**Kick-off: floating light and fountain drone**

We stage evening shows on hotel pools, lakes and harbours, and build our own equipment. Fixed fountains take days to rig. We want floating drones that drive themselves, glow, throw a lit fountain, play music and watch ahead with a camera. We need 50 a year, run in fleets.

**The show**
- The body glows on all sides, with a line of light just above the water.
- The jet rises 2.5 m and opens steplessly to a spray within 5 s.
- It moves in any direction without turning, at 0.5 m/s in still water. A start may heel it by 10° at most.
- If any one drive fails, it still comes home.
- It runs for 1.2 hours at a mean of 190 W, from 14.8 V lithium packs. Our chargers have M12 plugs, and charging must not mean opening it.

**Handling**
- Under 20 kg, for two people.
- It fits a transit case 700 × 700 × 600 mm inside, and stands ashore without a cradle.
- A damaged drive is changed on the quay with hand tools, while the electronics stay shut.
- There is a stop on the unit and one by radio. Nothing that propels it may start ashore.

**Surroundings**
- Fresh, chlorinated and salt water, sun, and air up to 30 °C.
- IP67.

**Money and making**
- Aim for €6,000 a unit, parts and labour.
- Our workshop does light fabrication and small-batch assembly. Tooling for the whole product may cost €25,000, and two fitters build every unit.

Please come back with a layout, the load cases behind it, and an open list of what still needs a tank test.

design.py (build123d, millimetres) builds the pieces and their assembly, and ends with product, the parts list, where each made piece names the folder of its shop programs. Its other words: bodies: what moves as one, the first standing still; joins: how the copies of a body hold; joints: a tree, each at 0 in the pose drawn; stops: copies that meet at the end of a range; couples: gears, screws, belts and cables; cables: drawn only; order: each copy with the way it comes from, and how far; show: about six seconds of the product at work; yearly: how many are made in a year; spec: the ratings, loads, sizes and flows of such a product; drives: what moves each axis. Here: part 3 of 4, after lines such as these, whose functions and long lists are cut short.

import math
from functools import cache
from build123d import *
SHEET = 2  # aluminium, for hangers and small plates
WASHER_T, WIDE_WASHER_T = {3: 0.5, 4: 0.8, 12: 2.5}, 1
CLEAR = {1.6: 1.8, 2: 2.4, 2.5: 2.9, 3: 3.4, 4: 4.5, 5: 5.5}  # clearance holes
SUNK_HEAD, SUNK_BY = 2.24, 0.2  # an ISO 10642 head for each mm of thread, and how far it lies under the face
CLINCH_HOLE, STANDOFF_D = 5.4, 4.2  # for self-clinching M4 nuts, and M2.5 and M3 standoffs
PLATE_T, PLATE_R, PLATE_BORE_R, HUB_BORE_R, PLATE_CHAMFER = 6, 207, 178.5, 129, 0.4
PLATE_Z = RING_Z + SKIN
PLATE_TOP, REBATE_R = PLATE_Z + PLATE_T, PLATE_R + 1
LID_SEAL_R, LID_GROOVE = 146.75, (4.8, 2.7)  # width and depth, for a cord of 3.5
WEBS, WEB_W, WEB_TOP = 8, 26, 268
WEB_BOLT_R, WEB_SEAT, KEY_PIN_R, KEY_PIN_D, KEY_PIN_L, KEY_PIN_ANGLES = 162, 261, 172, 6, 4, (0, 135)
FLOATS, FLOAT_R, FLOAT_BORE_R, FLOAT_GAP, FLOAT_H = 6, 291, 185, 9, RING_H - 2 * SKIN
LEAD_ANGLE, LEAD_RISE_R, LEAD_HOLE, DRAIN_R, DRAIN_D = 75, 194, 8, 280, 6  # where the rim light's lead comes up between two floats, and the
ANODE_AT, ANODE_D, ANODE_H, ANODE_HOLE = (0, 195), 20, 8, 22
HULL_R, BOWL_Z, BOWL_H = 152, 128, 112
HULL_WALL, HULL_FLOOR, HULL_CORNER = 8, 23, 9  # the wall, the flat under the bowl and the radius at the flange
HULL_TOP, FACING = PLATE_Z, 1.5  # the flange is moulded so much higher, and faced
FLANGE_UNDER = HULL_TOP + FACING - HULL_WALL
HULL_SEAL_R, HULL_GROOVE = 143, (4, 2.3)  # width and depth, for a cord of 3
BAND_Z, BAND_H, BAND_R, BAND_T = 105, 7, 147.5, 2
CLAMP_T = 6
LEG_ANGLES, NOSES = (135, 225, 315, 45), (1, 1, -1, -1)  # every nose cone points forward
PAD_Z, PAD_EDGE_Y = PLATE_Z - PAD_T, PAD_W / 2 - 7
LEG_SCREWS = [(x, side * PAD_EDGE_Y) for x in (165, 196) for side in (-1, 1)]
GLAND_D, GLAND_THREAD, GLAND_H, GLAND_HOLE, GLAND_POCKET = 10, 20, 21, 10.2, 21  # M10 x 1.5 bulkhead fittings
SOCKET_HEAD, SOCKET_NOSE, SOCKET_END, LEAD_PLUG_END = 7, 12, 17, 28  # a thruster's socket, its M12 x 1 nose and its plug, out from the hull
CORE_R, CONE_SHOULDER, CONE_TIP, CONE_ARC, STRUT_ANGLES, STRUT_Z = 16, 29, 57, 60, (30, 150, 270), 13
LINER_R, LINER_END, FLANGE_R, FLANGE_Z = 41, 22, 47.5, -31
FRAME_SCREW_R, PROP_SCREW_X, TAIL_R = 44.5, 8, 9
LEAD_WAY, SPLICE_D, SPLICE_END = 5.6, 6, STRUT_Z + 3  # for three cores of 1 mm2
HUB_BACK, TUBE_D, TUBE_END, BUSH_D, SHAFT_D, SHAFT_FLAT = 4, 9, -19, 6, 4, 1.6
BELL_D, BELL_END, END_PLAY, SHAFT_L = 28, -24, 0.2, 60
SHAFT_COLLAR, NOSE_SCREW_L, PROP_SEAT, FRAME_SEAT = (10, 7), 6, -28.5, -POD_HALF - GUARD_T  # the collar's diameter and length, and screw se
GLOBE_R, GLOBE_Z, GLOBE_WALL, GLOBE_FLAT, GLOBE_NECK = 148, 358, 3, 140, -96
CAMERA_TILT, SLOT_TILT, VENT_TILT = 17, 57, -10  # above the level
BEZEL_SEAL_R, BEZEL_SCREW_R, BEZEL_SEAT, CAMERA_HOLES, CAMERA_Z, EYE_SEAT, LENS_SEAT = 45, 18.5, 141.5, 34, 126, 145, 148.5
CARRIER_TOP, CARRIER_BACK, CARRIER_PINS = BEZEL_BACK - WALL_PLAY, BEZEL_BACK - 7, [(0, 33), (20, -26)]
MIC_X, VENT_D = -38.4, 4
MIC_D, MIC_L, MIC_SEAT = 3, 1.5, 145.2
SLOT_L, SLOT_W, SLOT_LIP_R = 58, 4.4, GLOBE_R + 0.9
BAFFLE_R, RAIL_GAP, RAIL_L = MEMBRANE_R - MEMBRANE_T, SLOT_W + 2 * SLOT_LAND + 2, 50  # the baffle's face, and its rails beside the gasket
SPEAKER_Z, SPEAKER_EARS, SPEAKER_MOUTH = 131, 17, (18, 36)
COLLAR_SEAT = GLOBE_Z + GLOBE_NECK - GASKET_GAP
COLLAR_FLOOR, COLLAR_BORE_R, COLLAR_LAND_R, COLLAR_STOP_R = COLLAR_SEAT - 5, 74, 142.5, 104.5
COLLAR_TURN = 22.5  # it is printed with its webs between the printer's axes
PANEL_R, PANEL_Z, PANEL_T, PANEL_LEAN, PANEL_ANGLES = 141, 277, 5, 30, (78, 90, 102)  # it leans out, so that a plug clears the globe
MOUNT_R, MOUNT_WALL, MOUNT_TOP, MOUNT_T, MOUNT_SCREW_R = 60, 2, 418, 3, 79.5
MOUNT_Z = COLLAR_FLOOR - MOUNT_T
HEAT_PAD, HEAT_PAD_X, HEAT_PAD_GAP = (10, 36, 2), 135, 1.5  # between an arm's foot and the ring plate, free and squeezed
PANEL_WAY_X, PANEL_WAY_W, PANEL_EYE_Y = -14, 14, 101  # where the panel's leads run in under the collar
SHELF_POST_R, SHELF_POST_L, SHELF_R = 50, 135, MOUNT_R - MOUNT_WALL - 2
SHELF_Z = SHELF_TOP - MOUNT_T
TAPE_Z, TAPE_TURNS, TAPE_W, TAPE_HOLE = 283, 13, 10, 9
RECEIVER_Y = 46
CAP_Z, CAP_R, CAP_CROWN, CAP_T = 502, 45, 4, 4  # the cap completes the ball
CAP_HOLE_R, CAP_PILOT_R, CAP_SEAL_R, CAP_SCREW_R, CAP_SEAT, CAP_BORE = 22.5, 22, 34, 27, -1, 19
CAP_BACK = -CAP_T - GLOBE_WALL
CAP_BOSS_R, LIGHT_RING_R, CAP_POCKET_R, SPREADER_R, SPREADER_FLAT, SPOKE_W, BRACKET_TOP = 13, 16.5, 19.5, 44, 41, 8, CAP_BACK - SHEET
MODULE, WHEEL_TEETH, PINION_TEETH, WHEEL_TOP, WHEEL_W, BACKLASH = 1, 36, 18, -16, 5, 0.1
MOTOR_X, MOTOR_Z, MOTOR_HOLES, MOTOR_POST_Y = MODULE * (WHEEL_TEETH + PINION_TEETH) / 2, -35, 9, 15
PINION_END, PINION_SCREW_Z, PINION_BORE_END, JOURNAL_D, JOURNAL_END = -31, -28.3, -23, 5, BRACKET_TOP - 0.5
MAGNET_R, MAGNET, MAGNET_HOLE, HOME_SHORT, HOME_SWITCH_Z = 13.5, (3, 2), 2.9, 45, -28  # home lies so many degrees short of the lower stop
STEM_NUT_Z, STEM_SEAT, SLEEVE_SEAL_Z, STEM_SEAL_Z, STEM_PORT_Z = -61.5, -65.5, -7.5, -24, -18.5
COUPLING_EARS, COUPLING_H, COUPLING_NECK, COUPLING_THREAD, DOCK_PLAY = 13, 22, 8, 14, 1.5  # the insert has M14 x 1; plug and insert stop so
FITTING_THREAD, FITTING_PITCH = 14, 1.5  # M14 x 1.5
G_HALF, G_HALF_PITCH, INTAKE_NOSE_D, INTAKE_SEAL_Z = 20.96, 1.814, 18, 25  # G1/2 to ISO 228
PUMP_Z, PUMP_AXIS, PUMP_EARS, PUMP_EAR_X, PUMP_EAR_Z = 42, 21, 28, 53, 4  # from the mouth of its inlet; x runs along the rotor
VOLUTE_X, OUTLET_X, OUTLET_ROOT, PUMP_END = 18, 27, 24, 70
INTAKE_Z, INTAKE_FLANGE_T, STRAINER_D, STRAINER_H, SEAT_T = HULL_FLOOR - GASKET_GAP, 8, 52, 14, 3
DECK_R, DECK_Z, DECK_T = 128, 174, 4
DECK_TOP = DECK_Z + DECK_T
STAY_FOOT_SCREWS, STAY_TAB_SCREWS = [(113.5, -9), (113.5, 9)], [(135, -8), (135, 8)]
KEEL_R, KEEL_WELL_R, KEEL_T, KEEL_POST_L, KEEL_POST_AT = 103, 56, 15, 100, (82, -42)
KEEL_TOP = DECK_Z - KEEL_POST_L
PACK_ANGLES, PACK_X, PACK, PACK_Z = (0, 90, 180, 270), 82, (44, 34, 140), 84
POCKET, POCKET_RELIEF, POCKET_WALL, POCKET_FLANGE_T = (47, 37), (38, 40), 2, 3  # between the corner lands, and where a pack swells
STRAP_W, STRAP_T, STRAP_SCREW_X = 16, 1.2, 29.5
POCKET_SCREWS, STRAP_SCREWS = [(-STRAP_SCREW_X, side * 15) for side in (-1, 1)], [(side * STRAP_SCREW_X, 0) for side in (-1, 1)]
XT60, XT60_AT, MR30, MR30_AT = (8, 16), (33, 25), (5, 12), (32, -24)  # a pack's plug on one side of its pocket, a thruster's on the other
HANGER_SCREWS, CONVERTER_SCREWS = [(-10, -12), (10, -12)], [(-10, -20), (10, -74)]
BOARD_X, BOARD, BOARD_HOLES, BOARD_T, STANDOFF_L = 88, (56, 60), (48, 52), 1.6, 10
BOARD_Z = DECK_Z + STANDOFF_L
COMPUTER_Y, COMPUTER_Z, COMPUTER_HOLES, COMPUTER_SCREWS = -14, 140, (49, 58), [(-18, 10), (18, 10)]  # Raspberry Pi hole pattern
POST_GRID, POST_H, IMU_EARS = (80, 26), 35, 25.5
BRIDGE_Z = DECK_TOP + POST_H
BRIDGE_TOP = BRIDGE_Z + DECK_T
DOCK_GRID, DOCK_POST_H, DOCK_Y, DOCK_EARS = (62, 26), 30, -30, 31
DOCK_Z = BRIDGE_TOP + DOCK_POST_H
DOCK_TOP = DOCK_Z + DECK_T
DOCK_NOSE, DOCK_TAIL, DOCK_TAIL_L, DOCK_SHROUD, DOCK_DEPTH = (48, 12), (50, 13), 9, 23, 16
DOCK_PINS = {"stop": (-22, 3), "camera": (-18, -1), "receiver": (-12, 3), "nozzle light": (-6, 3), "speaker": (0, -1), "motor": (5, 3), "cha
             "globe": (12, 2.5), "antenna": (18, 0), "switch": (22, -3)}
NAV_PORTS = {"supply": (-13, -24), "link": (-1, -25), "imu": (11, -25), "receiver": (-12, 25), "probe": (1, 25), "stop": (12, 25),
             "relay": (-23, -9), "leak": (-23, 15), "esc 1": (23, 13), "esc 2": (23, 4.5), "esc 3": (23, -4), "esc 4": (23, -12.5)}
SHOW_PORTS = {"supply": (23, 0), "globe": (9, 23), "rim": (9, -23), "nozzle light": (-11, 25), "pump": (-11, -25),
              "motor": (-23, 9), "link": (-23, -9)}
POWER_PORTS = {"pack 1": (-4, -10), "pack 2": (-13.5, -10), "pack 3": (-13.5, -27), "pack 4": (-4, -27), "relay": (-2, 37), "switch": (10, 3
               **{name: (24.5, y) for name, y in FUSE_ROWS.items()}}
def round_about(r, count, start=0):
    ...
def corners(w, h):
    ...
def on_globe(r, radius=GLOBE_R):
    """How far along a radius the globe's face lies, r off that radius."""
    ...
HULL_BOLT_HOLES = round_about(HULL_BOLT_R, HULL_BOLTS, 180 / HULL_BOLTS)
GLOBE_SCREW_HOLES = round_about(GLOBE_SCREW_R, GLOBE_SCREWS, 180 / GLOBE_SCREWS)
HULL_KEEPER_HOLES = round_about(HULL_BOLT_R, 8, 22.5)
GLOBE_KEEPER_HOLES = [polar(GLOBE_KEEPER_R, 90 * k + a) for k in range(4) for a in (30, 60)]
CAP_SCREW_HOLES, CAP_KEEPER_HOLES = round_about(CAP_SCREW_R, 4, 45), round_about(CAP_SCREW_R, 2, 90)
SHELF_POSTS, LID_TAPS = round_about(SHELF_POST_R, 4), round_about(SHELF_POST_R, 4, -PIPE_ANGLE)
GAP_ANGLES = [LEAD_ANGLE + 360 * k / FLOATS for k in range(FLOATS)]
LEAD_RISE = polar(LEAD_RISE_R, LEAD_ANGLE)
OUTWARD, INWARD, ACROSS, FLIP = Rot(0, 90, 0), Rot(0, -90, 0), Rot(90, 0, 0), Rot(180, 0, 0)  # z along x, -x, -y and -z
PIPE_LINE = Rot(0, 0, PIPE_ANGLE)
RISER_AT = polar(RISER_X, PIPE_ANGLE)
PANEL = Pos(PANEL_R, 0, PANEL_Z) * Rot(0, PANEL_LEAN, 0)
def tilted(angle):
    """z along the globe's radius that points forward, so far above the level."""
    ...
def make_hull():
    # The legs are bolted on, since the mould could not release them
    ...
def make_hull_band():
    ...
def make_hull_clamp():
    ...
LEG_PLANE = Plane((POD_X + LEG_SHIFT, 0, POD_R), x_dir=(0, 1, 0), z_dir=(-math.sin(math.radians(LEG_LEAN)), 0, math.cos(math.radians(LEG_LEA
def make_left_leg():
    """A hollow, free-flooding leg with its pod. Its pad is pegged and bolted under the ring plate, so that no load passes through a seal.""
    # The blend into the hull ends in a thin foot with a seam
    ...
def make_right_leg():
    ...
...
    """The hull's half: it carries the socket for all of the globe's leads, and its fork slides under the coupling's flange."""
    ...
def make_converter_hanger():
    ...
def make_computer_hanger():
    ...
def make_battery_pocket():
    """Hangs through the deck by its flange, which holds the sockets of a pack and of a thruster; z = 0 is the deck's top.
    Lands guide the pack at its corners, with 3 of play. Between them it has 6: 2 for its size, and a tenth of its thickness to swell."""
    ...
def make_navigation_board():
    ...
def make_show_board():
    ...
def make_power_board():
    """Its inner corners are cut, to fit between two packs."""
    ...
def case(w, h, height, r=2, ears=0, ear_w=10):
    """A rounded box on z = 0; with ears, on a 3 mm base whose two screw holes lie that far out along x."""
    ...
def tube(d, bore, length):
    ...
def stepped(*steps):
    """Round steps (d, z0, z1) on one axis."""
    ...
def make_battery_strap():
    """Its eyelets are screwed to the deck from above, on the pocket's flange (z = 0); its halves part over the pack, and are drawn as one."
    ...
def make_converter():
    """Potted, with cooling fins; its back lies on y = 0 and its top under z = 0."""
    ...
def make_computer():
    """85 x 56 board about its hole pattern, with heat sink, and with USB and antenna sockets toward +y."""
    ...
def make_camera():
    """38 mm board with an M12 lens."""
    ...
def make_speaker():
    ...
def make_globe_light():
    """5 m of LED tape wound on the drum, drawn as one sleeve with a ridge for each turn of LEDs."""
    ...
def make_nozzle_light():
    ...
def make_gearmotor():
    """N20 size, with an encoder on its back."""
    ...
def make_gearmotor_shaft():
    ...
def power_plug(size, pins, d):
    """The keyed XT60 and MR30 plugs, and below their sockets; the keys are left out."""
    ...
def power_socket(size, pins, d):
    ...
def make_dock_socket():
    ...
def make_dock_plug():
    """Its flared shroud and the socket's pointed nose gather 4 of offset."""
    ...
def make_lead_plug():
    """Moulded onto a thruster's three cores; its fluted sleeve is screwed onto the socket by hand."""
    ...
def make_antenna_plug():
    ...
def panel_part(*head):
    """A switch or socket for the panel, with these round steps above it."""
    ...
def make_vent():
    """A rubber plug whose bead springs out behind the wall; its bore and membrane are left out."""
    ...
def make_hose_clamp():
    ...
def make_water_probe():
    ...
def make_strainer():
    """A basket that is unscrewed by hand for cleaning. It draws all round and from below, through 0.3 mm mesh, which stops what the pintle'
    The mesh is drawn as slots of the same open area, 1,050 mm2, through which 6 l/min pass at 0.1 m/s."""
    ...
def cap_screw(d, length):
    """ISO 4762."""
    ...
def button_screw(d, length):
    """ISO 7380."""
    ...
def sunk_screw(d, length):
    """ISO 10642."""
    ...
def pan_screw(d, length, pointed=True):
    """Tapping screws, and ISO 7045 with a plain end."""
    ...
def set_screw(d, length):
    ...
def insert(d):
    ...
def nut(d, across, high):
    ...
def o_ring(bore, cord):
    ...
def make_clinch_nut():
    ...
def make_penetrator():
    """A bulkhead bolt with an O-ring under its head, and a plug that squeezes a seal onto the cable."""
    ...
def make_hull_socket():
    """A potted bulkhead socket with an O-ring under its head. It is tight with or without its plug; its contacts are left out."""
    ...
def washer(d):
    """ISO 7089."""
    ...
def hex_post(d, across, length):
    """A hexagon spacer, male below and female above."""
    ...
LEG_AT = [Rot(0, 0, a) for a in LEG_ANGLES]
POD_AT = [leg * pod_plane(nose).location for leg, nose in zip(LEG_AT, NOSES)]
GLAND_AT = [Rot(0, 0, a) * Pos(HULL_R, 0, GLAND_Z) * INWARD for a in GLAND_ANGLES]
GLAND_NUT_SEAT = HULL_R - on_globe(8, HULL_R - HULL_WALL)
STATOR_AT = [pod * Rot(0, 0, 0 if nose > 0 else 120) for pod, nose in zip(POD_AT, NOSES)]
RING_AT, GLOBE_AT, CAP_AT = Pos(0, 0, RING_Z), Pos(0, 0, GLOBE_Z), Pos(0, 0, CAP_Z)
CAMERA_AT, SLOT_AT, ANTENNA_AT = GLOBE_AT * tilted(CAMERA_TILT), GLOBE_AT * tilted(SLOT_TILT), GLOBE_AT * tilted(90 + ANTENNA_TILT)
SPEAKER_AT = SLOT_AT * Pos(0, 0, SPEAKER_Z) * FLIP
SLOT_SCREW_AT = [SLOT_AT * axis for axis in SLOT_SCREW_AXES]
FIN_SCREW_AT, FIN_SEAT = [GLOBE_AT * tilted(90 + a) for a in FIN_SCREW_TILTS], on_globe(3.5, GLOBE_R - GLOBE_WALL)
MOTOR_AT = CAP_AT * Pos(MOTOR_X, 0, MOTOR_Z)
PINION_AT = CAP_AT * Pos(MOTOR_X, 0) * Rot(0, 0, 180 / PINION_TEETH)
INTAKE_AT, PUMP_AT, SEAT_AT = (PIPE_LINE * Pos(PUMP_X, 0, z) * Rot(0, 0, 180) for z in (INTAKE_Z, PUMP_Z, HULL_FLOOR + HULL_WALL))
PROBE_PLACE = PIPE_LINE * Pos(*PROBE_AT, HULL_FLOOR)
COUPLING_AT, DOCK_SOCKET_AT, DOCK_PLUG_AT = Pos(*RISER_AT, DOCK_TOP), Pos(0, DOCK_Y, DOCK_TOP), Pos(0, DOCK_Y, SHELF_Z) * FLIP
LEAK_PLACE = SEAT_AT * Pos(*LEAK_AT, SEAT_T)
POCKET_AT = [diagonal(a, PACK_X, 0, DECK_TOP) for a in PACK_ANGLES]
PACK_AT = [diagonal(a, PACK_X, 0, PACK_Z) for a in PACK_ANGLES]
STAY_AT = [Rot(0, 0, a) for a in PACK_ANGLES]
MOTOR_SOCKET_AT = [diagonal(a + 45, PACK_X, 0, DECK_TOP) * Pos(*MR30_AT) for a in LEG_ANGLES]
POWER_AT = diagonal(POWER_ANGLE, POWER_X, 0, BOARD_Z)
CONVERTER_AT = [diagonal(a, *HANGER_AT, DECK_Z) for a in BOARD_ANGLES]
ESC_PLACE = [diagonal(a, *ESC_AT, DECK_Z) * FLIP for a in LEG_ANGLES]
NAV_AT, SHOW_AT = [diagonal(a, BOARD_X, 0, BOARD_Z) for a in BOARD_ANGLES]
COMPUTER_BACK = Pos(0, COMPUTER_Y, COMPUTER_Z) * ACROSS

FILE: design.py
COMPUTER_AT = COMPUTER_BACK * Pos(0, 0, 8)
ANTENNA_PLUG_AT = COMPUTER_AT * Pos(18, 54, 8) * Rot(-90, 0, 0)
LID_TOP = MOUNT_TOP + MOUNT_T
RECEIVER_AT = PIPE_LINE * Pos(0, RECEIVER_Y, LID_TOP)
PANEL_AT = [Rot(0, 0, a) * PANEL for a in PANEL_ANGLES]
FRAME_SCREW_HOLES = round_about(FRAME_SCREW_R, 3, 90)


def spots(frames, points, z=0, turn=Pos()):
    """The places at these (x, y) points and height z in each of the frames."""
    return [frame * Pos(x, y, z) * turn for frame in frames for x, y in points]


def copies(piece, places):
    return [place * piece for place in places]


HERE, MIDDLE = [Pos()], [(0, 0)]

if __name__ == "__main__":
    assembly = Compound(children=[
        Pos() * make_hull(),  # Hull-1
        Pos(0, 0, BAND_Z) * make_hull_band(),  # Hull band-1

        *copies(make_hull_clamp(), [Rot(0, 0, 90 * k) * Pos(0, 0, FLANGE_UNDER - CLAMP_T) for k in range(4)]),  # Hull clamp
        *copies(sunk_screw(3, 10), spots(HERE, HULL_KEEPER_HOLES, HULL_TOP - SUNK_BY) + spots([GLOBE_AT], GLOBE_KEEPER_HOLES, GLOBE_NECK + SUNK_BY, FLIP)),  # Clamp screw
        Pos(0, 0, HULL_TOP - HULL_GROOVE[1] / 2) * o_ring(2 * HULL_SEAL_R - 3, 3),  # Hull O-ring-1
        *copies(button_screw(4, 20), spots(HERE, HULL_BOLT_HOLES, PLATE_TOP)),  # Hull bolt
        *copies(make_left_leg(), LEG_AT[:2]),  # Left leg
        *copies(make_right_leg(), LEG_AT[2:]),  # Right leg
        *copies(tube(12, 4.3, WIDE_WASHER_T), spots(LEG_AT, LEG_SCREWS, PAD_Z, FLIP)),  # Leg washer
        *copies(cap_screw(4, 16), spots(LEG_AT, LEG_SCREWS, PAD_Z - WIDE_WASHER_T, FLIP)),  # Leg screw
        *copies(make_hull_socket(), spots(GLAND_AT[:4], MIDDLE, 0, FLIP)),  # Hull socket
        *copies(make_lead_plug(), spots(GLAND_AT[:4], MIDDLE, 0, FLIP)),  # Lead plug
        GLAND_AT[4] * FLIP * make_penetrator(),  # Cable gland-1
        *copies(o_ring(11.2, 1.8), spots(GLAND_AT, MIDDLE, -0.65)),  # Gland O-ring
        *copies(nut(GLAND_D, 16, 5), spots(GLAND_AT, MIDDLE, GLAND_NUT_SEAT)),  # Gland nut
        *copies(make_thruster_frame(), POD_AT),  # Thruster frame
        *copies(insert(2.5), spots(POD_AT, FRAME_SCREW_HOLES, FLANGE_Z, FLIP)),  # Pod insert
        *copies(make_duct_guard(), spots(POD_AT, MIDDLE, FRAME_SEAT)),  # Duct guard
        *copies(cap_screw(2.5, 12), spots(POD_AT, FRAME_SCREW_HOLES, FRAME_SEAT, FLIP)),  # Frame screw
        *copies(make_sleeve_bearing(), spots(POD_AT, MIDDLE, LINER_END) + spots(POD_AT, MIDDLE, TUBE_END, FLIP)),  # Sleeve bearing
        *copies(make_thruster_stator(), STATOR_AT),  # Thruster stator
        *copies(make_thruster_rotor(), POD_AT),  # Thruster rotor
        *copies(make_right_hand_propeller(), POD_AT[:2]),  # Right-hand propeller
        *copies(make_left_hand_propeller(), POD_AT[2:]),  # Left-hand propeller
        *copies(cap_screw(2.5, 8), spots(POD_AT, round_about(PROP_SCREW_X, 2), PROP_SEAT, FLIP)),  # Propeller screw
        *copies(make_nose_cone(), POD_AT),  # Nose cone
        *copies(make_shaft_collar(), spots(POD_AT, MIDDLE, NOSE_FACE)),  # Shaft collar
        *copies(set_screw(3, NOSE_SCREW_L), spots(POD_AT, [(0, -SHAFT_FLAT - NOSE_SCREW_L)], NOSE_SCREW_Z, ACROSS)),  # Nose screw
        Pos(0, 0, PLATE_Z) * make_ring_plate(),  # Ring plate-1
        *copies(make_clinch_nut(), spots(HERE, round_about(WEB_BOLT_R, WEBS), PLATE_Z, FLIP)),  # Clinch nut
        Pos(*LEAD_RISE, PLATE_Z) * tube(LEAD_HOLE + 0.4, 4.5, PLATE_T),  # Lead bush-1
        Pos(*ANODE_AT, PLATE_Z - ANODE_H) * tube(ANODE_D, CLEAR[4], ANODE_H),  # Anode-1
        Pos(*ANODE_AT, PLATE_Z - ANODE_H) * FLIP * button_screw(4, 12),  # Anode screw-1
        *copies(make_float_segment(), [Rot(0, 0, a + 180 / FLOATS) * Pos(0, 0, PLATE_Z) for a in GAP_ANGLES]),  # Float segment
        RING_AT * RIM_SOCKET_AT * make_rim_socket(),  # Rim socket-1
        RING_AT * make_rim_light(),  # Rim LED tape-1
        RING_AT * make_ring_top(),  # Ring top-1
        RING_AT * make_ring_bottom(),  # Ring bottom-1
        Rot(0, 0, COLLAR_TURN) * make_collar(),  # Collar-1
        Pos(0, 0, PLATE_TOP - LID_GROOVE[1] / 2) * o_ring(2 * LID_SEAL_R - 3.5, 3.5),  # Main O-ring-1
        *copies(washer(4), spots(HERE, round_about(WEB_BOLT_R, WEBS), WEB_SEAT)),  # Web washer
        *copies(cap_screw(4, 16), spots(HERE, round_about(WEB_BOLT_R, WEBS), WEB_SEAT + WASHER_T[4])),  # Web bolt
        PANEL_AT[0] * panel_part((15, 0, 2), (10, 2, 5)),  # Stop switch-1
        PANEL_AT[1] * panel_part((15, 0, 2), (10, 2, 3)),  # Power switch-1
        PANEL_AT[2] * panel_part((15, 0, 6)),  # Charge socket-1
        *copies(nut(12, 14, 2.5), spots(PANEL_AT, MIDDLE, -PANEL_T, FLIP * Rot(0, 0, 30))),  # Panel nut
        GLOBE_AT * make_globe(),  # Globe-1
        Pos(0, 0, COLLAR_SEAT - 0.2) * make_globe_gasket(),  # Globe gasket-1
        *copies(make_globe_clamp(), [GLOBE_AT * Rot(0, 0, 90 * k) * Pos(0, 0, GLOBE_NECK + GLOBE_WALL) for k in range(4)]),  # Globe clamp
        *copies(washer(4), spots(HERE, GLOBE_SCREW_HOLES, COLLAR_FLOOR, FLIP)),  # Globe washer
        *copies(button_screw(4, 16), spots(HERE, GLOBE_SCREW_HOLES, COLLAR_FLOOR - WASHER_T[4], FLIP)),  # Globe screw
        CAMERA_AT * make_bezel(),  # Bezel-1
        CAMERA_AT * Pos(0, 0, on_globe(BEZEL_SEAL_R) + 0.75) * o_ring(2 * BEZEL_SEAL_R - 1.5, 2),  # Bezel O-ring-1
        *copies(insert(3), spots([CAMERA_AT], round_about(BEZEL_SCREW_R, 4), CARRIER_TOP)),  # Bezel insert
        *copies(cap_screw(3, 10), spots([CAMERA_AT], round_about(BEZEL_SCREW_R, 4), BEZEL_SEAT)),  # Bezel screw
        CAMERA_AT * make_lens_surround(),  # Lens surround-1
        CAMERA_AT * Pos(0, 0, LENS_SEAT) * make_lens_ring(),  # Lens ring-1
        CAMERA_AT * Pos(0, 0, LENS_SEAT) * stepped((16.5, 0, 3)),  # Lens window-1
        CAMERA_AT * make_camera_carrier(),  # Camera carrier-1
        CAMERA_AT * make_camera(),  # Camera-1
        *copies(pan_screw(2.2, 6.5), spots([CAMERA_AT], corners(CAMERA_HOLES, CAMERA_HOLES), CAMERA_Z - BOARD_T, FLIP)),  # Camera screw
        CAMERA_AT * Pos(MIC_X, 0, MIC_SEAT) * stepped((MIC_D, -MIC_L, 0)),  # Microphone-1
        SLOT_AT * make_sound_slot(),  # Sound slot-1
        SLOT_AT * make_sound_membrane(),  # Sound membrane-1
        *copies(insert(2), spots(SLOT_SCREW_AT, MIDDLE, BAFFLE_R)),  # Slot insert
        *copies(sunk_screw(2, 10), spots(SLOT_SCREW_AT, MIDDLE, SLOT_LIP_R - SUNK_BY)),  # Slot screw
        SLOT_AT * INWARD * make_slot_gasket(),  # Slot gasket-1
        SLOT_AT * make_speaker_baffle(),  # Speaker baffle-1
        SPEAKER_AT * make_speaker(),  # Speaker-1
        *copies(pan_screw(2.9, 9.5), spots([SPEAKER_AT], round_about(SPEAKER_EARS, 2), 3)),  # Speaker screw
        GLOBE_AT * tilted(VENT_TILT) * Pos(0, 0, GLOBE_R) * make_vent(),  # Vent-1
        GLOBE_AT * make_fin(),  # Fin-1
        *copies(washer(3), spots(FIN_SCREW_AT, MIDDLE, FIN_SEAT, FLIP)),  # Fin washer
        *copies(pan_screw(2.9, 13), spots(FIN_SCREW_AT, MIDDLE, FIN_SEAT - WASHER_T[3], FLIP)),  # Fin screw
        *copies(o_ring(3.5, 1.5), spots(FIN_SCREW_AT + [ANTENNA_AT], MIDDLE, GLOBE_R + 0.55)),  # Fin O-ring
        ANTENNA_AT * Pos(0, 0, GLOBE_R + 2) * stepped((3.3, 0, 26)),  # Antenna-1
        Pos() * make_light_mount(),  # Light mount-1
        PIPE_LINE * make_mount_base(),  # Mount base-1
        *copies(case(*HEAT_PAD, 2), spots(LEG_AT, [(HEAT_PAD_X, 0)], PLATE_TOP + (HEAT_PAD_GAP - HEAT_PAD[2]) / 2)),  # Heat pad
        *copies(insert(3), spots(HERE, round_about(MOUNT_SCREW_R, 4), COLLAR_FLOOR, FLIP)),  # Mount insert
        *copies(button_screw(3, 8), spots(HERE, round_about(MOUNT_SCREW_R, 4), MOUNT_Z, FLIP)),  # Mount screw
        Pos(0, 0, TAPE_Z) * make_globe_light(),  # Globe LED tape-1
        PIPE_LINE * Pos(0, 0, MOUNT_TOP) * make_mount_lid(),  # Mount lid-1
        *copies(hex_post(4, 7, SHELF_POST_L), spots(HERE, SHELF_POSTS, MOUNT_TOP, FLIP)),  # Shelf post
        Pos(0, 0, SHELF_Z) * make_shelf(),  # Shelf-1
        *copies(button_screw(4, 10), spots(HERE, SHELF_POSTS, SHELF_Z, FLIP)),  # Shelf screw
        DOCK_PLUG_AT * make_dock_plug(),  # Dock plug-1
        DOCK_SOCKET_AT * make_dock_socket(),  # Dock socket-1
        *copies(button_screw(3, 8), spots([DOCK_PLUG_AT, DOCK_SOCKET_AT], round_about(DOCK_EARS, 2), 3)),  # Connector screw
        RECEIVER_AT * case(30, 30, 11),  # Satellite receiver-1
        CAP_AT * make_fountain_cap(),  # Fountain cap-1
        CAP_AT * Pos(0, 0, 0.78 - CAP_T) * o_ring(2 * CAP_SEAL_R - 2, 2),  # Cap O-ring-1
        CAP_AT * Pos(0, 0, BRACKET_TOP) * make_heat_spreader(),  # Heat spreader-1
        CAP_AT * Pos(0, 0, CAP_BACK) * make_nozzle_light(),  # Nozzle LED ring-1
        *copies(tube(7.5, 3.1, 1), spots([CAP_AT], CAP_SCREW_HOLES, CAP_SEAT)),  # Cap washer
        *copies(button_screw(3, 16), spots([CAP_AT], CAP_SCREW_HOLES, CAP_SEAT + 1)),  # Cap screw
        *copies(insert(3), spots([CAP_AT], CAP_SCREW_HOLES + CAP_KEEPER_HOLES, BRACKET_TOP)),  # Cap insert
        *copies(sunk_screw(3, 10), spots([CAP_AT], CAP_KEEPER_HOLES, -CAP_T - SUNK_BY)),  # Bracket screw
        CAP_AT * make_nozzle_bracket(),  # Nozzle bracket-1
        CAP_AT * make_nozzle_stem(),  # Nozzle stem-1
        CAP_AT * make_nozzle_sleeve(),  # Nozzle sleeve-1
        CAP_AT * Pos(*MAGNET_AT, WHEEL_TOP - WHEEL_W) * stepped((MAGNET[0], 0, MAGNET[1])),  # Home magnet-1
        CAP_AT * Pos(0, MAGNET_R, HOME_SWITCH_Z) * case(4, 3, 1.5, 0.3),  # Home switch-1
        CAP_AT * Pos(0, 0, STEM_SEAL_Z) * o_ring(9, 1.5),  # Stem O-ring-1
        CAP_AT * Pos(0, 0, SLEEVE_SEAL_Z) * o_ring(16, 1.5),  # Sleeve O-ring-1
        CAP_AT * Pos(0, 0, STEM_NUT_Z) * nut(FITTING_THREAD, 21, 7),  # Fitting nut-1
        MOTOR_AT * make_gearmotor(),  # Nozzle motor-1
        PINION_AT * Pos(0, 0, MOTOR_Z) * make_gearmotor_shaft(),  # Nozzle motor shaft-1
        MOTOR_AT * make_motor_plate(),  # Motor plate-1
        *copies(pan_screw(1.6, 4, False), spots([MOTOR_AT], round_about(MOTOR_HOLES / 2, 2, 90), SHEET)),  # Motor screw
        *copies(pan_screw(2.9, 9.5), spots([MOTOR_AT], round_about(MOTOR_POST_Y, 2, 90), 0, FLIP)),  # Plate screw
        PINION_AT * make_nozzle_pinion(),  # Nozzle pinion-1
        PINION_AT * Pos(5, 0, PINION_SCREW_Z) * OUTWARD * set_screw(3, 4),  # Pinion screw-1
        PIPE_LINE * make_upper_hose(),  # Upper hose-1
        COUPLING_AT * make_coupling_insert(),  # Coupling insert-1
        Pos(*RISER_AT, SHELF_Z) * FLIP * nut(COUPLING_THREAD, 17, 3),  # Coupling nut-1
        COUPLING_AT * make_coupling_body(),  # Coupling body-1
        *copies(button_screw(3, 8), spots([COUPLING_AT], round_about(COUPLING_EARS, 2), 3)),  # Coupling screw
        PIPE_LINE * make_lower_hose(),  # Lower hose-1
        *copies(make_hose_clamp(), [place for mm in (3, 11) for place in (PIPE_LINE * Pos(LOWER_HOSE_X, 0, LOWER_HOSE_Z + mm), Pos(*RISER_AT, LOWER_HOSE_TOP - 7 - mm))]),  # Hose clamp
        *copies(make_hose_clamp(), [Pos(*RISER_AT, UPPER_HOSE_Z + 4), Pos(0, 0, UPPER_HOSE_TOP - 10)]),  # Hose clamp
        INTAKE_AT * make_intake(),  # Intake-1
        INTAKE_AT * Pos(0, 0, -0.2) * make_intake_gasket(),  # Intake gasket-1
        INTAKE_AT * make_strainer(),  # Strainer-1
        INTAKE_AT * Pos(0, 0, INTAKE_SEAL_Z) * o_ring(15.5, 1.5),  # Intake O-ring-1
        SEAT_AT * Pos(0, 0, SEAT_T) * nut(G_HALF, 27, 6),  # Intake nut-1
        SEAT_AT * make_pump_seat(),  # Pump seat-1
        LEAK_PLACE * case(16, 12, 4, 1),  # Leak sensor-1
        *copies(insert(3), spots([PUMP_AT], PUMP_SCREWS, PUMP_EAR_Z)),  # Pump insert
        PUMP_AT * make_pump(),  # Pump-1
        PUMP_AT * VOLUTE * make_pump_rotor(),  # Pump rotor-1
        *copies(cap_screw(3, 10), spots([PUMP_AT], PUMP_SCREWS, PUMP_EAR_Z + 4)),  # Pump screw
        PROBE_PLACE * make_water_probe(),  # Water probe-1
        PROBE_PLACE * Pos(0, 0, -0.58) * o_ring(14, 1.5),  # Probe O-ring-1
        PROBE_PLACE * Pos(0, 0, HULL_WALL) * washer(12),  # Probe washer-1
        PROBE_PLACE * Pos(0, 0, HULL_WALL + WASHER_T[12]) * nut(12, 18, 6),  # Probe nut-1
        Pos(0, 0, DECK_Z) * make_deck(),  # Deck-1
        *copies(make_deck_hanger(), STAY_AT),  # Deck hanger
        *copies(button_screw(3, 6), spots(STAY_AT, STAY_FOOT_SCREWS, DECK_Z - SHEET, FLIP) + spots(STAY_AT, STAY_TAB_SCREWS, PLATE_TOP + SHEET)),  # Deck screw
        Pos(0, 0, KEEL_TOP - KEEL_T) * make_keel(),  # Keel-1
        *copies(hex_post(5, 8, KEEL_POST_L), spots(LEG_AT, [KEEL_POST_AT], KEEL_TOP)),  # Keel post
        *copies(button_screw(5, 12), spots(HERE, KEEL_POSTS, DECK_TOP)),  # Keel screw
        *copies(make_battery_pocket(), POCKET_AT),  # Battery pocket
        *copies(button_screw(3, 8), spots(POCKET_AT, POCKET_SCREWS, POCKET_FLANGE_T)),  # Pocket screw
        *copies(case(*PACK, 3), PACK_AT),  # Battery
        *copies(make_battery_strap(), spots(POCKET_AT, MIDDLE, POCKET_FLANGE_T)),  # Battery strap
        *copies(washer(3), spots(POCKET_AT, STRAP_SCREWS, POCKET_FLANGE_T + STRAP_T)),  # Strap washer
        *copies(button_screw(3, 10), spots(POCKET_AT, STRAP_SCREWS, POCKET_FLANGE_T + STRAP_T + WASHER_T[3])),  # Strap screw
        *copies(power_socket(XT60, 2, 3.5), spots(POCKET_AT, [XT60_AT])),  # Battery socket
        *copies(power_plug(XT60, 2, 3.5), spots(POCKET_AT, [XT60_AT], 16)),  # Battery plug
        *copies(power_socket(MR30, 3, 2), MOTOR_SOCKET_AT),  # Thruster socket
        *copies(power_plug(MR30, 3, 2), spots(MOTOR_SOCKET_AT, MIDDLE, 16)),  # Thruster plug
        *copies(make_converter_hanger(), CONVERTER_AT),  # Converter hanger
        *copies(button_screw(3, 6), spots(CONVERTER_AT, HANGER_SCREWS, -SHEET, FLIP) + spots([Pos(0, COMPUTER_Y)], COMPUTER_SCREWS, DECK_TOP + SHEET)),  # Hanger screw
        *copies(make_converter(), CONVERTER_AT),  # Converter
        *copies(button_screw(3, 8), [at * Pos(x, -SHEET, z) * ACROSS for at in CONVERTER_AT for x, z in CONVERTER_SCREWS]),  # Converter screw
        *copies(case(30, 17, 7), ESC_PLACE),  # Speed controller
        *copies(tube(STANDOFF_D, 3, STANDOFF_L), spots(HERE, BOARD_POSTS, DECK_Z)),  # Board standoff
        NAV_AT * make_navigation_board(),  # Navigation board-1
        SHOW_AT * make_show_board(),  # Show board-1
        POWER_AT * make_power_board(),  # Power board-1
        *copies(button_screw(3, 6), spots(HERE, BOARD_POSTS, BOARD_Z + BOARD_T)),  # Board screw
        Pos(0, COMPUTER_Y - SHEET, DECK_TOP + SHEET) * Rot(0, 0, 180) * make_computer_hanger(),  # Computer hanger-1
        *copies(tube(STANDOFF_D, 2.5, 8), spots([COMPUTER_BACK], corners(*COMPUTER_HOLES))),  # Computer standoff
        COMPUTER_AT * make_computer(),  # Computer-1
        ANTENNA_PLUG_AT * make_antenna_plug(),  # Antenna plug-1
        *copies(button_screw(2.5, 6), spots([COMPUTER_AT], corners(*COMPUTER_HOLES), BOARD_T)),  # Computer screw
        *copies(hex_post(3, 5.5, POST_H), spots(HERE, corners(*POST_GRID), DECK_TOP)),  # Bridge post
        Pos(0, 0, BRIDGE_Z) * make_bridge(),  # Bridge-1
        *copies(button_screw(3, 10), spots(HERE, corners(*POST_GRID), BRIDGE_TOP)),  # Bridge screw
        Pos(0, 0, BRIDGE_TOP) * case(43, 36, 15, 3, IMU_EARS),  # Motion sensor-1
        *copies(button_screw(3, 8), spots(HERE, round_about(IMU_EARS, 2), BRIDGE_TOP + 3)),  # Sensor screw
        *copies(hex_post(3, 5.5, DOCK_POST_H), spots(HERE, corners(*DOCK_GRID), BRIDGE_TOP)),  # Dock post

        Pos(0, 0, DOCK_Z) * make_dock(),  # Dock-1
        *copies(button_screw(3, 10), spots(HERE, corners(*DOCK_GRID), DOCK_TOP)),  # Dock screw
    ])

# ---------------------------------------------------------------- wiring

BEND = 3.4  # of a cable's diameter
CORE_D = {0.25: 1.2, 0.75: 2.1, 1: 2.4, 1.5: 2.8, 4: 4.2}  # silicone wire: mm2, and the diameter outside
FOLD_LOW, FOLD_HIGH = 335, 395


def cable(d, colour, *corners_of_way, aside=0, roll=0):
    """A cable along straight runs, with an arc at each corner; it may lie aside of that line, so many degrees round it."""
    way, radius = [Vector(p) for p in corners_of_way], BEND * d + abs(aside)
    runs = [(b - a).normalized() for a, b in zip(way, way[1:])]
    shift = Plane(way[0], z_dir=runs[0]).x_dir.rotate(Axis((0, 0, 0), runs[0]), roll) * aside
    points = [(way[0] + shift, runs[0])]
    for corner, a, b in zip(way[1:], runs, runs[1:]):
        angle, axis = a.get_angle(b), Axis((0, 0, 0), a.cross(b))
        reach, inward = radius * math.tan(math.radians(angle / 2)), axis.direction.cross(a) * radius
        centre, steps = corner - a * reach + inward, math.ceil(angle / 60)
        points += [(centre + (shift - inward).rotate(axis, turn), a.rotate(axis, turn)) for turn in (angle * k / steps for k in range(steps + 1))]
        shift = shift.rotate(axis, angle)
    points.append((way[-1] + shift, runs[-1]))
    return {"d": d, "finish": f"{colour} rubber", "through": [["hull", [round(v, 2) for v in p], [round(v, 4) for v in run]] for p, run in points]}


def twin(section, *corners_of_way, roll=0):
    """Plus and minus of that section in mm2, side by side; they are twisted together."""
    d = CORE_D[section]
    return [cable(d, colour, *corners_of_way, aside=side * d / 2, roll=roll) for colour, side in (("red", 1), ("black", -1))]


def trio(section, colours, *corners_of_way, roll=0):
    """Three cores of that section in mm2, in a bundle; they are twisted together."""
    d = CORE_D[section]
    return [cable(d, colour, *corners_of_way, aside=d / math.sqrt(3), roll=roll + 120 * k) for k, colour in enumerate(colours)]


def out(terminal, mm):
    """Straight out of a terminal, whose z is the way that its lead leaves."""
    return [terminal.position, (terminal * Pos(0, 0, mm)).position]


def into(terminal, mm):
    return out(terminal, mm)[::-1]


def within(frame, *points):
    return [(frame * Pos(*p)).position for p in points]


def fold(d, x, y, way=1):
    """Down, up and down again in the drum, beside the hose: 130 of slack, so that the plug is wired with the shelf out of the drum."""
    step = way * (2 * BEND * d + 2)
    return within(PIPE_LINE, *[(x + k * step, y, z) for k, down in enumerate((1, -1, 1)) for z in (FOLD_HIGH, FOLD_LOW)[::down]])


NAV, SHOW, POWER = ({name: board * Pos(x, y, BOARD_T) for name, (x, y) in ports.items()} for board, ports in ((NAV_AT, NAV_PORTS), (SHOW_AT, SHOW_PORTS), (POWER_AT, POWER_PORTS)))
UNDER_POWER = {name: POWER_AT * Pos(x, y) * FLIP for name, (x, y) in POWER_PORTS.items()}
PACK_LEAD, PACK_PLUG, PACK_SOCKET = spots(PACK_AT, [(15, -12.5)], PACK[2]), spots(POCKET_AT, [XT60_AT], 26), spots(POCKET_AT, [XT60_AT], 0, FLIP)
MOTOR_PLUG, MOTOR_SOCKET = spots(MOTOR_SOCKET_AT, MIDDLE, 26), spots(MOTOR_SOCKET_AT, MIDDLE, 0, FLIP)
LOGIC_IN, LOGIC_ENABLE, LOGIC_COMPUTER, LOGIC_NAV = (CONVERTER_AT[0] * Pos(-26, y, z) * INWARD for y, z in ((8, -80), (20, -80), (8, -62), (20, -62)))
LIGHTS_IN, LIGHTS_ENABLE, ENABLE_LOOP, LIGHTS_OUT = (CONVERTER_AT[1] * Pos(-26, y, z) * INWARD for y, z in ((8, -80), (20, -80), (20, -72), (8, -55)))
ESC_POWER, ESC_SIGNAL, ESC_MOTOR = spots(ESC_PLACE, [(-9, 0)], 7), spots(ESC_PLACE, [(0, 4)], 7), spots(ESC_PLACE, [(11, 0)], 7)
USB = spots([COMPUTER_AT], [(-18, 53.5), (0, 53.5)], 9, Rot(-90, 0, 0))
HEADER = spots([COMPUTER_AT], [(-24.5, 18), (-24.5, 8)], 10)
COMPUTER_POWER, COMPUTER_ANTENNA = COMPUTER_AT * Pos(22, -22, BOARD_T), ANTENNA_PLUG_AT * Pos(0, 0, 14)
PUMP_POWER, PUMP_SIGNAL = spots([PUMP_AT], [(PUMP_END - 6, 0), (PUMP_END - 14, 0)], PUMP_AXIS + 21)
PROBE_LEAD, LEAK_LEAD, IMU_LEAD = PROBE_PLACE * Pos(0, 0, 24), LEAK_PLACE * Pos(0, 2, 4), Pos(-8, 18, BRIDGE_TOP + 9) * Rot(-90, 0, 0)
STOP_LEAD, POWER_LEAD, CHARGE_LEAD = spots(PANEL_AT, [(-2.5, 0)], -19, FLIP)
CAMERA_LEAD, MIC_INPUT = spots([CAMERA_AT], [(0, 4), (-7, -4)], CAMERA_Z - 6, FLIP)
MIC_LEAD, ANTENNA_LEAD = CAMERA_AT * Pos(MIC_X, 0, MIC_SEAT - MIC_L) * FLIP, ANTENNA_AT * Pos(0, 0, GLOBE_R + 2) * FLIP
SPEAKER_LEAD, RECEIVER_LEAD = SPEAKER_AT * Pos(-5, 0, 16), RECEIVER_AT * Pos(-8, -15, 6) * ACROSS
MOTOR_LEAD, HOME_INPUT, HOME_LEAD = MOTOR_AT * Pos(0, 0, -30) * FLIP, MOTOR_AT * Pos(0, 6, -27) * Rot(-90, 0, 0), CAP_AT * Pos(2, MAGNET_R, HOME_SWITCH_Z + 0.8) * OUTWARD
RING_LEAD = CAP_AT * Pos(-LIGHT_RING_R, 0, CAP_BACK) * FLIP
HULL_SOCKET, LEAD_PLUG = spots(GLAND_AT[:4], MIDDLE, GLAND_THREAD), spots(GLAND_AT[:4], MIDDLE, -LEAD_PLUG_END, FLIP)
TO_GLOBE = {name: Pos(x, DOCK_Y + y, SHELF_Z + DOCK_TAIL_L) for name, (x, y) in DOCK_PINS.items()}
TO_HULL = {name: Pos(x, DOCK_Y + y, DOCK_TOP - DOCK_TAIL_L) * FLIP for name, (x, y) in DOCK_PINS.items()}
PHASES, LIGHT_CORES = ("black", "black", "black"), ("red", "black", "white")
TAPE_START, TAPE_END = (Pos(0, MOUNT_R + 2, TAPE_Z + TAPE_W * (k + 0.5)) * Rot(-90, 0, 0) for k in (0, TAPE_TURNS - 1))


def down_the_leg(k):
    """From the plug down the hollow leg, up and down again, and along the inner strut to the stator's splice. The fold gives 140 of slack."""
    splice, side = STATOR_AT[k] * Rot(0, 0, STRUT_ANGLES[0]) * Pos(TAIL_R + SPLICE_D / 2, 0, STRUT_Z) * OUTWARD, 10.5 * NOSES[k]
    folded = within(LEG_AT[k] * LEG_PLANE.location, (0, -12, 85), (-side, 6, 85), (-side, 6, 145), (side, 6, 145), (2 * NOSES[k], 11, 55))
    return [*out(LEAD_PLUG[k], 7), *folded, *into(splice, 37)]


def under_the_collar(x):
    """A panel's lead runs through the eye and the gap in the base, and up past the shelf; from there it has slack on its way down to the plug."""
    x, y, z = PANEL_WAY_X + x, SHELF_R - 13, COLLAR_FLOOR - 1.75
    return [(x, PANEL_EYE_Y + 7, z), (x, y, z), (x, y, FOLD_LOW)]


def out_to_the_rim(mm):
    """Through the gland, up through the plate and out between two floats."""
    socket = RING_AT * RIM_SOCKET_AT * Pos(0, 0, 20)
    return [*within(GLAND_AT[4], (0, 0, mm), (0, 0, HULL_R - LEAD_RISE_R)), *into(socket, FLOAT_R - 28 - LEAD_RISE_R)]


# Rails
#   battery: four packs side by side, 14.8 V 20 Ah, each behind its own 20 A cut-out, by 4 mm2 to the power board, J1 to J4
#   drive:   14.8 V through the board's 40 A relay; thrusters 4 x 8 A, each by 1.5 mm2 behind 15 A; pump 2 A, by 0.75 mm2 behind 5 A
#   logic:   converter 1, 5 V 10 A, by 1 mm2 behind 5 A; computer 1.2 A, its camera and speaker 0.8 A, navigation board 0.2 A behind 1.5 A
#   lights:  converter 2, 5 V 10 A, by 1 mm2 behind 7.5 A; show board: globe 5.4 A behind 8 A, rim 2.6 A behind 4 A,
#            nozzle lights 0.72 A and nozzle motor 0.25 A behind 2 A; the show board dims the tapes to these currents, so that white runs at half
#   charge:  from the socket on the collar, by 1.5 mm2 behind 10 A
#   dock:    its four contacts of 15 A carry the charge lead and the globe's tape; the small ones carry all else between globe and hull
# Drivers and inputs
#   thrusters 1 to 4: a 20 A speed controller each, by three cores of 1 mm2 through a socket in the hull; its pulses come from the navigation board, J8 to J11
#   pump: its own driver on the drive rail; speed and tacho at the show board, J5
#   nozzle motor, encoder and home switch: show board, DRV8837 (1.8 A) and J6, by seven cores
#   motion sensor, satellite receiver, water probe with its wet/dry line, leak sensor: navigation board, J3, J4, J5, J12
#   camera with microphone, speaker, antenna: computer; its two serial links reach the boards through 5 V buffers
#   stop switch: navigation board, J6, in series with the relay's coil at J7; it cuts thrusters and pump, and the logic stays on.
#                It also clears a latch, so that releasing it starts nothing
#   remote stop: the navigation board drops the same relay. The latch can only be set while the probe's electrodes are in water;
#                once they fall dry, the board drops the relay and clears the latch
#   leak: the pump stops and the drone drives home
#   power switch: power board, J14, for the relay's coil and, from J15, the enable inputs of both converters
CABLES = [
    # Packs, by their plugs on the deck, to the power board
    *[core for k in range(4) for core in twin(4, *out(PACK_LEAD[k], 18), *into(PACK_PLUG[k], 38))],
    *twin(4, *out(PACK_SOCKET[0], 19), (114, -20, 151), *into(UNDER_POWER["pack 1"], 44), roll=15),
    *twin(4, *out(PACK_SOCKET[1], 21), (-54, 85, 134), (21, 4, 111), (26, -21, 94), *into(UNDER_POWER["pack 2"], 25)),
    *twin(4, *out(PACK_SOCKET[2], 15), (-90, -39, 136), (33, -53, 114), *into(UNDER_POWER["pack 3"], 44)),
    *twin(4, *out(PACK_SOCKET[3], 8), (34, -109, 141), *into(UNDER_POWER["pack 4"], 40)),
    # The power board's branches
    *twin(1.5, *out(UNDER_POWER["esc 1"], 48), (32, -10, 134), *into(ESC_POWER[0], 10), roll=45),
    *twin(1.5, *out(UNDER_POWER["esc 2"], 34), (-10, -38, 122), *into(ESC_POWER[1], 6), roll=45),
    *twin(1.5, *out(UNDER_POWER["esc 3"], 29), *into(ESC_POWER[2], 12), roll=45),
    *twin(1.5, *out(UNDER_POWER["esc 4"], 42), (22, 11, 121), *into(ESC_POWER[3], 8)),
    *twin(0.75, *out(POWER["pump"], 21), (60, -59, 206), (-53, -53, 178), *into(PUMP_POWER, 4)),
    *twin(1, *out(UNDER_POWER["lights"], 40), *into(LIGHTS_IN, 10), roll=45),
    *twin(1, *out(UNDER_POWER["logic"], 20), (29, -49, 106), *into(LOGIC_IN, 4)),
    # Thrusters: three cores from the controller to the socket on the deck, from its plug to the hull's socket, and from there down the leg
    *[core for k in range(4) for core in trio(1, PHASES, *out(ESC_MOTOR[k], 14), *into(MOTOR_SOCKET[k], 16))],
    *[core for k in range(4) for core in trio(1, PHASES, *out(MOTOR_PLUG[k], 11), *into(HULL_SOCKET[k], 8))],
    *[core for k in range(4) for core in trio(1, PHASES, *down_the_leg(k))],
    # 5 V
    *twin(1.5, *out(LIGHTS_OUT, 28), (108, 44, 181), *into(SHOW["supply"], 50), roll=105),
    *twin(1, *out(LOGIC_NAV, 6), (20, 26, 178), *into(NAV["supply"], 34), roll=-120),
    *twin(1, *out(LOGIC_COMPUTER, 4), (1, -20, 102), *into(COMPUTER_POWER, 26)),
    # Rim light: three cores of 0.5 mm2
    cable(4, "black", *out(SHOW["rim"], 24), (46, 101, 223), *out_to_the_rim(28)),
    # Signals in the hull
    cable(1.6, "grey", *out(NAV["esc 1"], 30), (-106, 37, 173), *into(ESC_SIGNAL[0], 11)),
    cable(1.6, "grey", *out(NAV["esc 2"], 13), (-59, 14, 228), *into(ESC_SIGNAL[1], 13)),
    cable(1.6, "grey", *out(NAV["esc 3"], 15), (10, -36, 201), (27, -39, 174), *into(ESC_SIGNAL[2], 9)),
    cable(1.6, "grey", *out(NAV["esc 4"], 15), (-12, 109, 196), (35, 104, 182), (38, 96, 166), *into(ESC_SIGNAL[3], 9)),
    cable(3, "yellow", *out(NAV["relay"], 19), (31, -17, 209), *into(POWER["relay"], 25)),
    cable(2, "grey", *out(POWER["enable"], 53), (28, -38, 180), (43, 27, 119), *into(LIGHTS_ENABLE, 7)),
    cable(2, "grey", *out(ENABLE_LOOP, 4), (-31, 39, 99), *into(LOGIC_ENABLE, 5)),
    cable(2.5, "grey", *out(NAV["probe"], 37), (-48, 19, 199), (-60, -36, 184), (-55, -28, 159), *into(PROBE_LEAD, 4)),
    cable(2, "grey", *out(NAV["leak"], 18), (-56, -39, 177), (-49, -48, 157), *into(LEAK_LEAD, 4)),
    cable(2, "grey", *out(SHOW["pump"], 16), (-56, -27, 186), (-64, -35, 171), *into(PUMP_SIGNAL, 4)),
    cable(2, "grey", *out(NAV["imu"], 20), *into(IMU_LEAD, 5)),
    cable(2, "blue", *out(NAV["link"], 18), (-46, -55, 179), *into(HEADER[0], 8)),
    cable(2, "blue", *out(SHOW["link"], 23), (44, -21, 194), *into(HEADER[1], 12)),
    # From the dock's socket to the boards and the computer; they stay plugged when the globe is lifted
    *twin(1.5, *out(TO_HULL["charge"], 10), *into(POWER["charge"], 25)),
    cable(2.5, "yellow", *out(TO_HULL["stop"], 32), (-62, 37, 209), *into(NAV["stop"], 15)),
    cable(2, "grey", *out(TO_HULL["switch"], 6), *into(POWER["switch"], 13)),
    *trio(1, LIGHT_CORES, *out(TO_HULL["globe"], 10), (37, -18, 229), *into(SHOW["globe"], 20)),
    *trio(0.25, LIGHT_CORES, *out(TO_HULL["nozzle light"], 29), (12, 16, 202), *into(SHOW["nozzle light"], 17)),
    cable(3.2, "grey", *out(TO_HULL["motor"], 39), (23, 40, 206), *into(SHOW["motor"], 18)),
    cable(2, "grey", *out(TO_HULL["receiver"], 8), (-43, 7, 232), *into(NAV["receiver"], 12)),
    cable(3, "black", TO_HULL["camera"].position, USB[0].position),
    cable(3, "black", TO_HULL["speaker"].position, USB[1].position),
    cable(1.4, "black", TO_HULL["antenna"].position, COMPUTER_ANTENNA.position),
    # From the collar's panel to the dock's plug
    *twin(1.5, *out(CHARGE_LEAD, 5), (-26, 117, 250), *under_the_collar(-3.3), *into(TO_GLOBE["charge"], 23), roll=65),
    cable(2.5, "yellow", *out(STOP_LEAD, 14), (-7, 115, 253), *under_the_collar(4.7), (-14, 27, 320), *into(TO_GLOBE["stop"], 17)),
    cable(2, "grey", *out(POWER_LEAD, 5), (-9, 114, 254), *under_the_collar(1.5), *into(TO_GLOBE["switch"], 20)),
    # From the globe, down the drum to the dock's plug. The antenna's lead is a 50 ohm coaxial cable
    *trio(1, LIGHT_CORES, *out(TAPE_LEAD, 10), (-7, -32, 351), *into(TO_GLOBE["globe"], 60)),
    *trio(0.25, LIGHT_CORES, *out(RING_LEAD, 5), (-33, -10, 471), *fold(2.4, -52, 1), *into(TO_GLOBE["nozzle light"], 17)),
    cable(3.2, "grey", *out(MOTOR_LEAD, 6), (12, -14, 410), *fold(3.2, -18, -18), *into(TO_GLOBE["motor"], 7)),
    cable(2, "grey", *out(RECEIVER_LEAD, 5), (-24, 3, 421), *fold(2, -41, 6), *into(TO_GLOBE["receiver"], 6)),
    cable(3, "black", *out(CAMERA_LEAD, 7), (-21, -56, 437), *fold(3, -51, 13), *into(TO_GLOBE["camera"], 6)),
    cable(3, "black", *out(SPEAKER_LEAD, 5), (-21, -45, 420), *fold(3, -52, -14), *into(TO_GLOBE["speaker"], 23)),
    cable(1.4, "black", *out(ANTENNA_LEAD, 5), (9, 12, 412), *fold(1.4, 7, -9), *into(TO_GLOBE["antenna"], 6)),
    # Within the globe: the second feed at the tape's far end, the home switch and the microphone
    *twin(0.75, *out(TAPE_START, 10), *into(TAPE_END, 10)),
    cable(1.4, "grey", *out(HOME_LEAD, 4), *into(HOME_INPUT, 6)),
    cable(1.2, "grey", *out(MIC_LEAD, 15), *into(MIC_INPUT, 8)),
]

# ---------------------------------------------------------------- the product

BLACK, WHITE, ALLOY, SEAL = "#0c0c0d paint", "#f2f2f4 plastic", "aluminium 5052-H32", "rubber EPDM"
MADE = {
    "Hull": ("HDPE", "#0c0c0d plastic"), "Hull band": ("silicone", "#dcdcde plastic"), "Hull clamp": (ALLOY, "aluminium"), "Left leg": ("PA12", BLACK), "Right leg": ("PA12", BLACK),
    "Thruster frame": ("PA12", "#141415 plastic"), "Duct guard": ("PA12", "#141415 plastic"), "Sleeve bearing": ("acetal (POM)", "white plastic"),
    "Right-hand propeller": ("PA12", "#141415 plastic"), "Left-hand propeller": ("PA12", "#141415 plastic"), "Nose cone": ("PA12", BLACK),
    "Ring plate": (ALLOY, BLACK), "Float segment": ("foam", "#3a3a3c plastic"), "Ring top": ("ASA", "#0c0c0d plastic"), "Ring bottom": ("ASA", "#0c0c0d plastic"),
    "Collar": ("PA12", BLACK), "Globe": ("HDPE", WHITE), "Globe gasket": (SEAL, "black rubber"), "Globe clamp": (ALLOY, "aluminium"),
    "Bezel": ("PA12", "#f2f2f4 paint"), "Lens surround": ("acrylic", "#050505 plastic"), "Lens ring": ("stainless steel 316", "stainless steel"),
    "Camera carrier": ("PA12", "white plastic"), "Sound slot": ("PA12", BLACK), "Slot gasket": ("foam", "black rubber"),
    "Speaker baffle": ("PA12", "white paint"), "Fin": ("PA12", "#77777c paint"),
    "Light mount": ("aluminium 6063-T6", "white paint"), "Mount base": (ALLOY, "white paint"), "Mount lid": (ALLOY, "white paint"), "Shelf": (ALLOY, "aluminium"),
    "Dock": (ALLOY, "aluminium"), "Heat spreader": (ALLOY, "aluminium"), "Fountain cap": ("resin", "#ececee plastic"), "Nozzle bracket": ("PA12", "white plastic"),
    "Nozzle stem": ("stainless steel 316", "stainless steel"), "Nozzle sleeve": ("acetal (POM)", "white plastic"), "Nozzle pinion": ("brass C360", "brass"),
    "Motor plate": (ALLOY, "aluminium"), "Intake": ("PVC", "black plastic"), "Intake gasket": (SEAL, "black rubber"), "Pump seat": ("PETG", "dark grey plastic"),
    "Deck": (ALLOY, "aluminium"), "Deck hanger": (ALLOY, "aluminium"), "Keel": ("mild steel S235", "dark grey paint"), "Bridge": (ALLOY, "aluminium"),
    "Battery pocket": ("PETG", "black plastic"), "Converter hanger": (ALLOY, "aluminium"), "Computer hanger": (ALLOY, "aluminium"),
    "Navigation board": ("FR4", "green"), "Show board": ("FR4", "green"), "Power board": ("FR4", "green"),
}
# The screws of the thrusters, the legs, the hull's flange, the keel and the pinion go in with medium threadlocker, which also seals the threads under water;
# the clinch nuts are set in jointing compound. Neither is listed among the joins
STAINLESS = {
    "Hull bolt": "ISO7380 M4x20", "Clamp screw": "ISO10642 M3x10", "Leg screw": "ISO4762 M4x16", "Frame screw": "ISO4762 M2.5x12", "Gland nut": "ISO4035 M10",
    "Web washer": "ISO7089 M4", "Globe washer": "ISO7089 M4", "Fin washer": "ISO7089 M3", "Probe washer": "ISO7089 M12",
    "Propeller screw": "ISO4762 M2.5x8", "Nose screw": "ISO4026 M3x6", "Clinch nut": "CLINCH M4", "Anode screw": "ISO7380 M4x12", "Web bolt": "ISO4762 M4x16",
    "Globe screw": "ISO7380 M4x16", "Bezel screw": "ISO4762 M3x10", "Camera screw": "TAPPING 2.2x6.5", "Fin screw": "TAPPING 2.9x13", "Mount screw": "ISO7380 M3x8",
    "Speaker screw": "TAPPING 2.9x9.5", "Slot screw": "ISO10642 M2x10", "Cap screw": "ISO7380 M3x16", "Bracket screw": "ISO10642 M3x10",
    "Fitting nut": "ISO4035 M14x1.5", "Motor screw": "ISO7045 M1.6x4", "Plate screw": "TAPPING 2.9x9.5", "Pinion screw": "ISO4026 M3x4", "Coupling screw": "ISO7380 M3x8",
    "Pump screw": "ISO4762 M3x10", "Probe nut": "ISO4035 M12x1", "Deck screw": "ISO7380 M3x6", "Keel screw": "ISO7380 M5x12", "Pocket screw": "ISO7380 M3x8",
    "Hanger screw": "ISO7380 M3x6", "Converter screw": "ISO7380 M3x8", "Board standoff": "STANDOFF M3x10", "Board screw": "ISO7380 M3x6",
    "Computer standoff": "STANDOFF M2.5x8", "Computer screw": "ISO7380 M2.5x6", "Bridge screw": "ISO7380 M3x10", "Sensor screw": "ISO7380 M3x8",
    "Shelf screw": "ISO7380 M4x10", "Connector screw": "ISO7380 M3x8", "Dock screw": "ISO7380 M3x10", "Strap screw": "ISO7380 M3x10", "Strap washer": "ISO7089 M3",
}
O_RINGS = {"Hull O-ring": "283x3", "Main O-ring": "290x3.5", "Bezel O-ring": "88.5x2", "Fin O-ring": "3.5x1.5", "Cap O-ring": "66x2", "Stem O-ring": "9x1.5",
           "Sleeve O-ring": "16x1.5", "Intake O-ring": "15.5x1.5", "Probe O-ring": "14x1.5", "Gland O-ring": "11.2x1.8"}  # 50 Shore, greased
STANDARD = {"Pod insert": "INSERT M2.5x5", "Bezel insert": "INSERT M3x6", "Slot insert": "INSERT M2x4", "Mount insert": "INSERT M3x6", "Cap insert": "INSERT M3x6",
            "Pump insert": "INSERT M3x6", "Home magnet": "MAGNET 3x2"}


def thread(male, d, pitch, start, end):
    return {"male": male, "d": d, "pitch": pitch, "from": list(start), "to": list(end)}


def unit(name, finish, grams, material="ABS", **more):
    return {"bought": name, "finish": finish, "material": material, "grams": grams, **more}


THRUSTER = "flooded brushless outer-rotor motor 2216, 300 KV, 14.8 V 8 A: stator, and bell with shaft"
DOCK = "blind-mate drawer connector, floating and keyed, with 4 contacts of 15 A, 32 of 3 A and a 50 ohm coaxial one"
COUPLING = "blind-mate coupling for 10 mm hose, floating, 8 bar"
PUMP = "sealed centrifugal pump with brushless motor and elbow inlet, 14.8 V 28 W, 8 m head shut, 12 l/min open, PWM input"
GEARMOTOR = "N20 gear motor 6 V 0.25 A, 210:1, 160 rpm, 0.29 N m stalled, with Hall encoder"


def post_threads(d, pitch, length):
    return [thread(True, d, pitch, (0, 0, 0), (0, 0, -d - 2)), thread(False, d, pitch, (0, 0, length), (0, 0, length - d - 5))]


PANEL_THREAD = [thread(True, 12, 1, (0, 0, 0), (0, 0, -12))]
UNITS = {
    "Thruster stator": unit(THRUSTER, "#2a4f8f paint", 42, "stainless steel 316"),
    "Thruster rotor": unit(THRUSTER, "stainless steel", 46, "stainless steel 316", threads=[thread(False, 2.5, 0.45, (x, 0, BELL_END), (x, 0, TUBE_END - 1 - END_PLAY)) for x in (-PROP_SCREW_X, PROP_SCREW_X)]),
    "Pump": unit(PUMP, "black plastic", 230, "PPS-GF40"), "Pump rotor": unit(PUMP, "grey plastic", 30, "PPS-GF40"),
    "Nozzle motor": unit(GEARMOTOR, "steel", 13, "stainless steel 304", threads=[thread(False, 1.6, 0.35, (0, y, 0), (0, y, -3.5)) for y in (-MOTOR_HOLES / 2, MOTOR_HOLES / 2)]),
    "Nozzle motor shaft": unit(GEARMOTOR, "steel", 1, "stainless steel 304"),
    "Shaft collar": unit("shaft collar 4 x 10 x 7, tapped M3", "stainless steel", 3.4, "stainless steel 316",
                         threads=[thread(False, 3, 0.5, (0, -SHAFT_COLLAR[0] / 2, SHAFT_COLLAR[1] / 2), (0, -SHAFT_D / 2, SHAFT_COLLAR[1] / 2))]),
    "Home switch": unit("Hall switch 5 V 0.02 W, closes at 50 mT", "black plastic", 0.1),
    "Rim LED tape": unit("addressable RGB LED tape 5 V, 120 LEDs of 36 mA, dimmed to 13 W, in an opal polyurethane sleeve with its plug, IP68", "#a6f7ec plastic", 110, "TPU"),
    "Rim socket": unit("three-pole sealed socket 5 A, IP68", "black plastic", 3, "PA6"),
    "Globe LED tape": unit("addressable RGB LED tape 5 V, 300 LEDs of 36 mA, dimmed to 27 W, self-adhesive", "white plastic", 110, "PET"),
    "Nozzle LED ring": unit("addressable RGB LED ring 5 V 3.6 W, 20 LEDs of 36 mA", "white plastic", 4, "FR4"),
    "Stop switch": unit("latching stop switch 12 mm with its seal, IP67, 24 V 2 A", "red plastic", 10, threads=PANEL_THREAD),
    "Power switch": unit("latching power switch 12 mm with its seal, IP67, 24 V 2 A", "stainless steel", 10, "stainless steel 316", threads=PANEL_THREAD),
    "Charge socket": unit("M12 power socket with seal and cap, IP67, 12 A", "black plastic", 14, "PA6", threads=PANEL_THREAD),
    "Panel nut": unit("panel nut M12 x 1, 14 across flats", "stainless steel", 1, "stainless steel 304", threads=[thread(False, 12, 1, (0, 0, 0), (0, 0, 2.5))]),
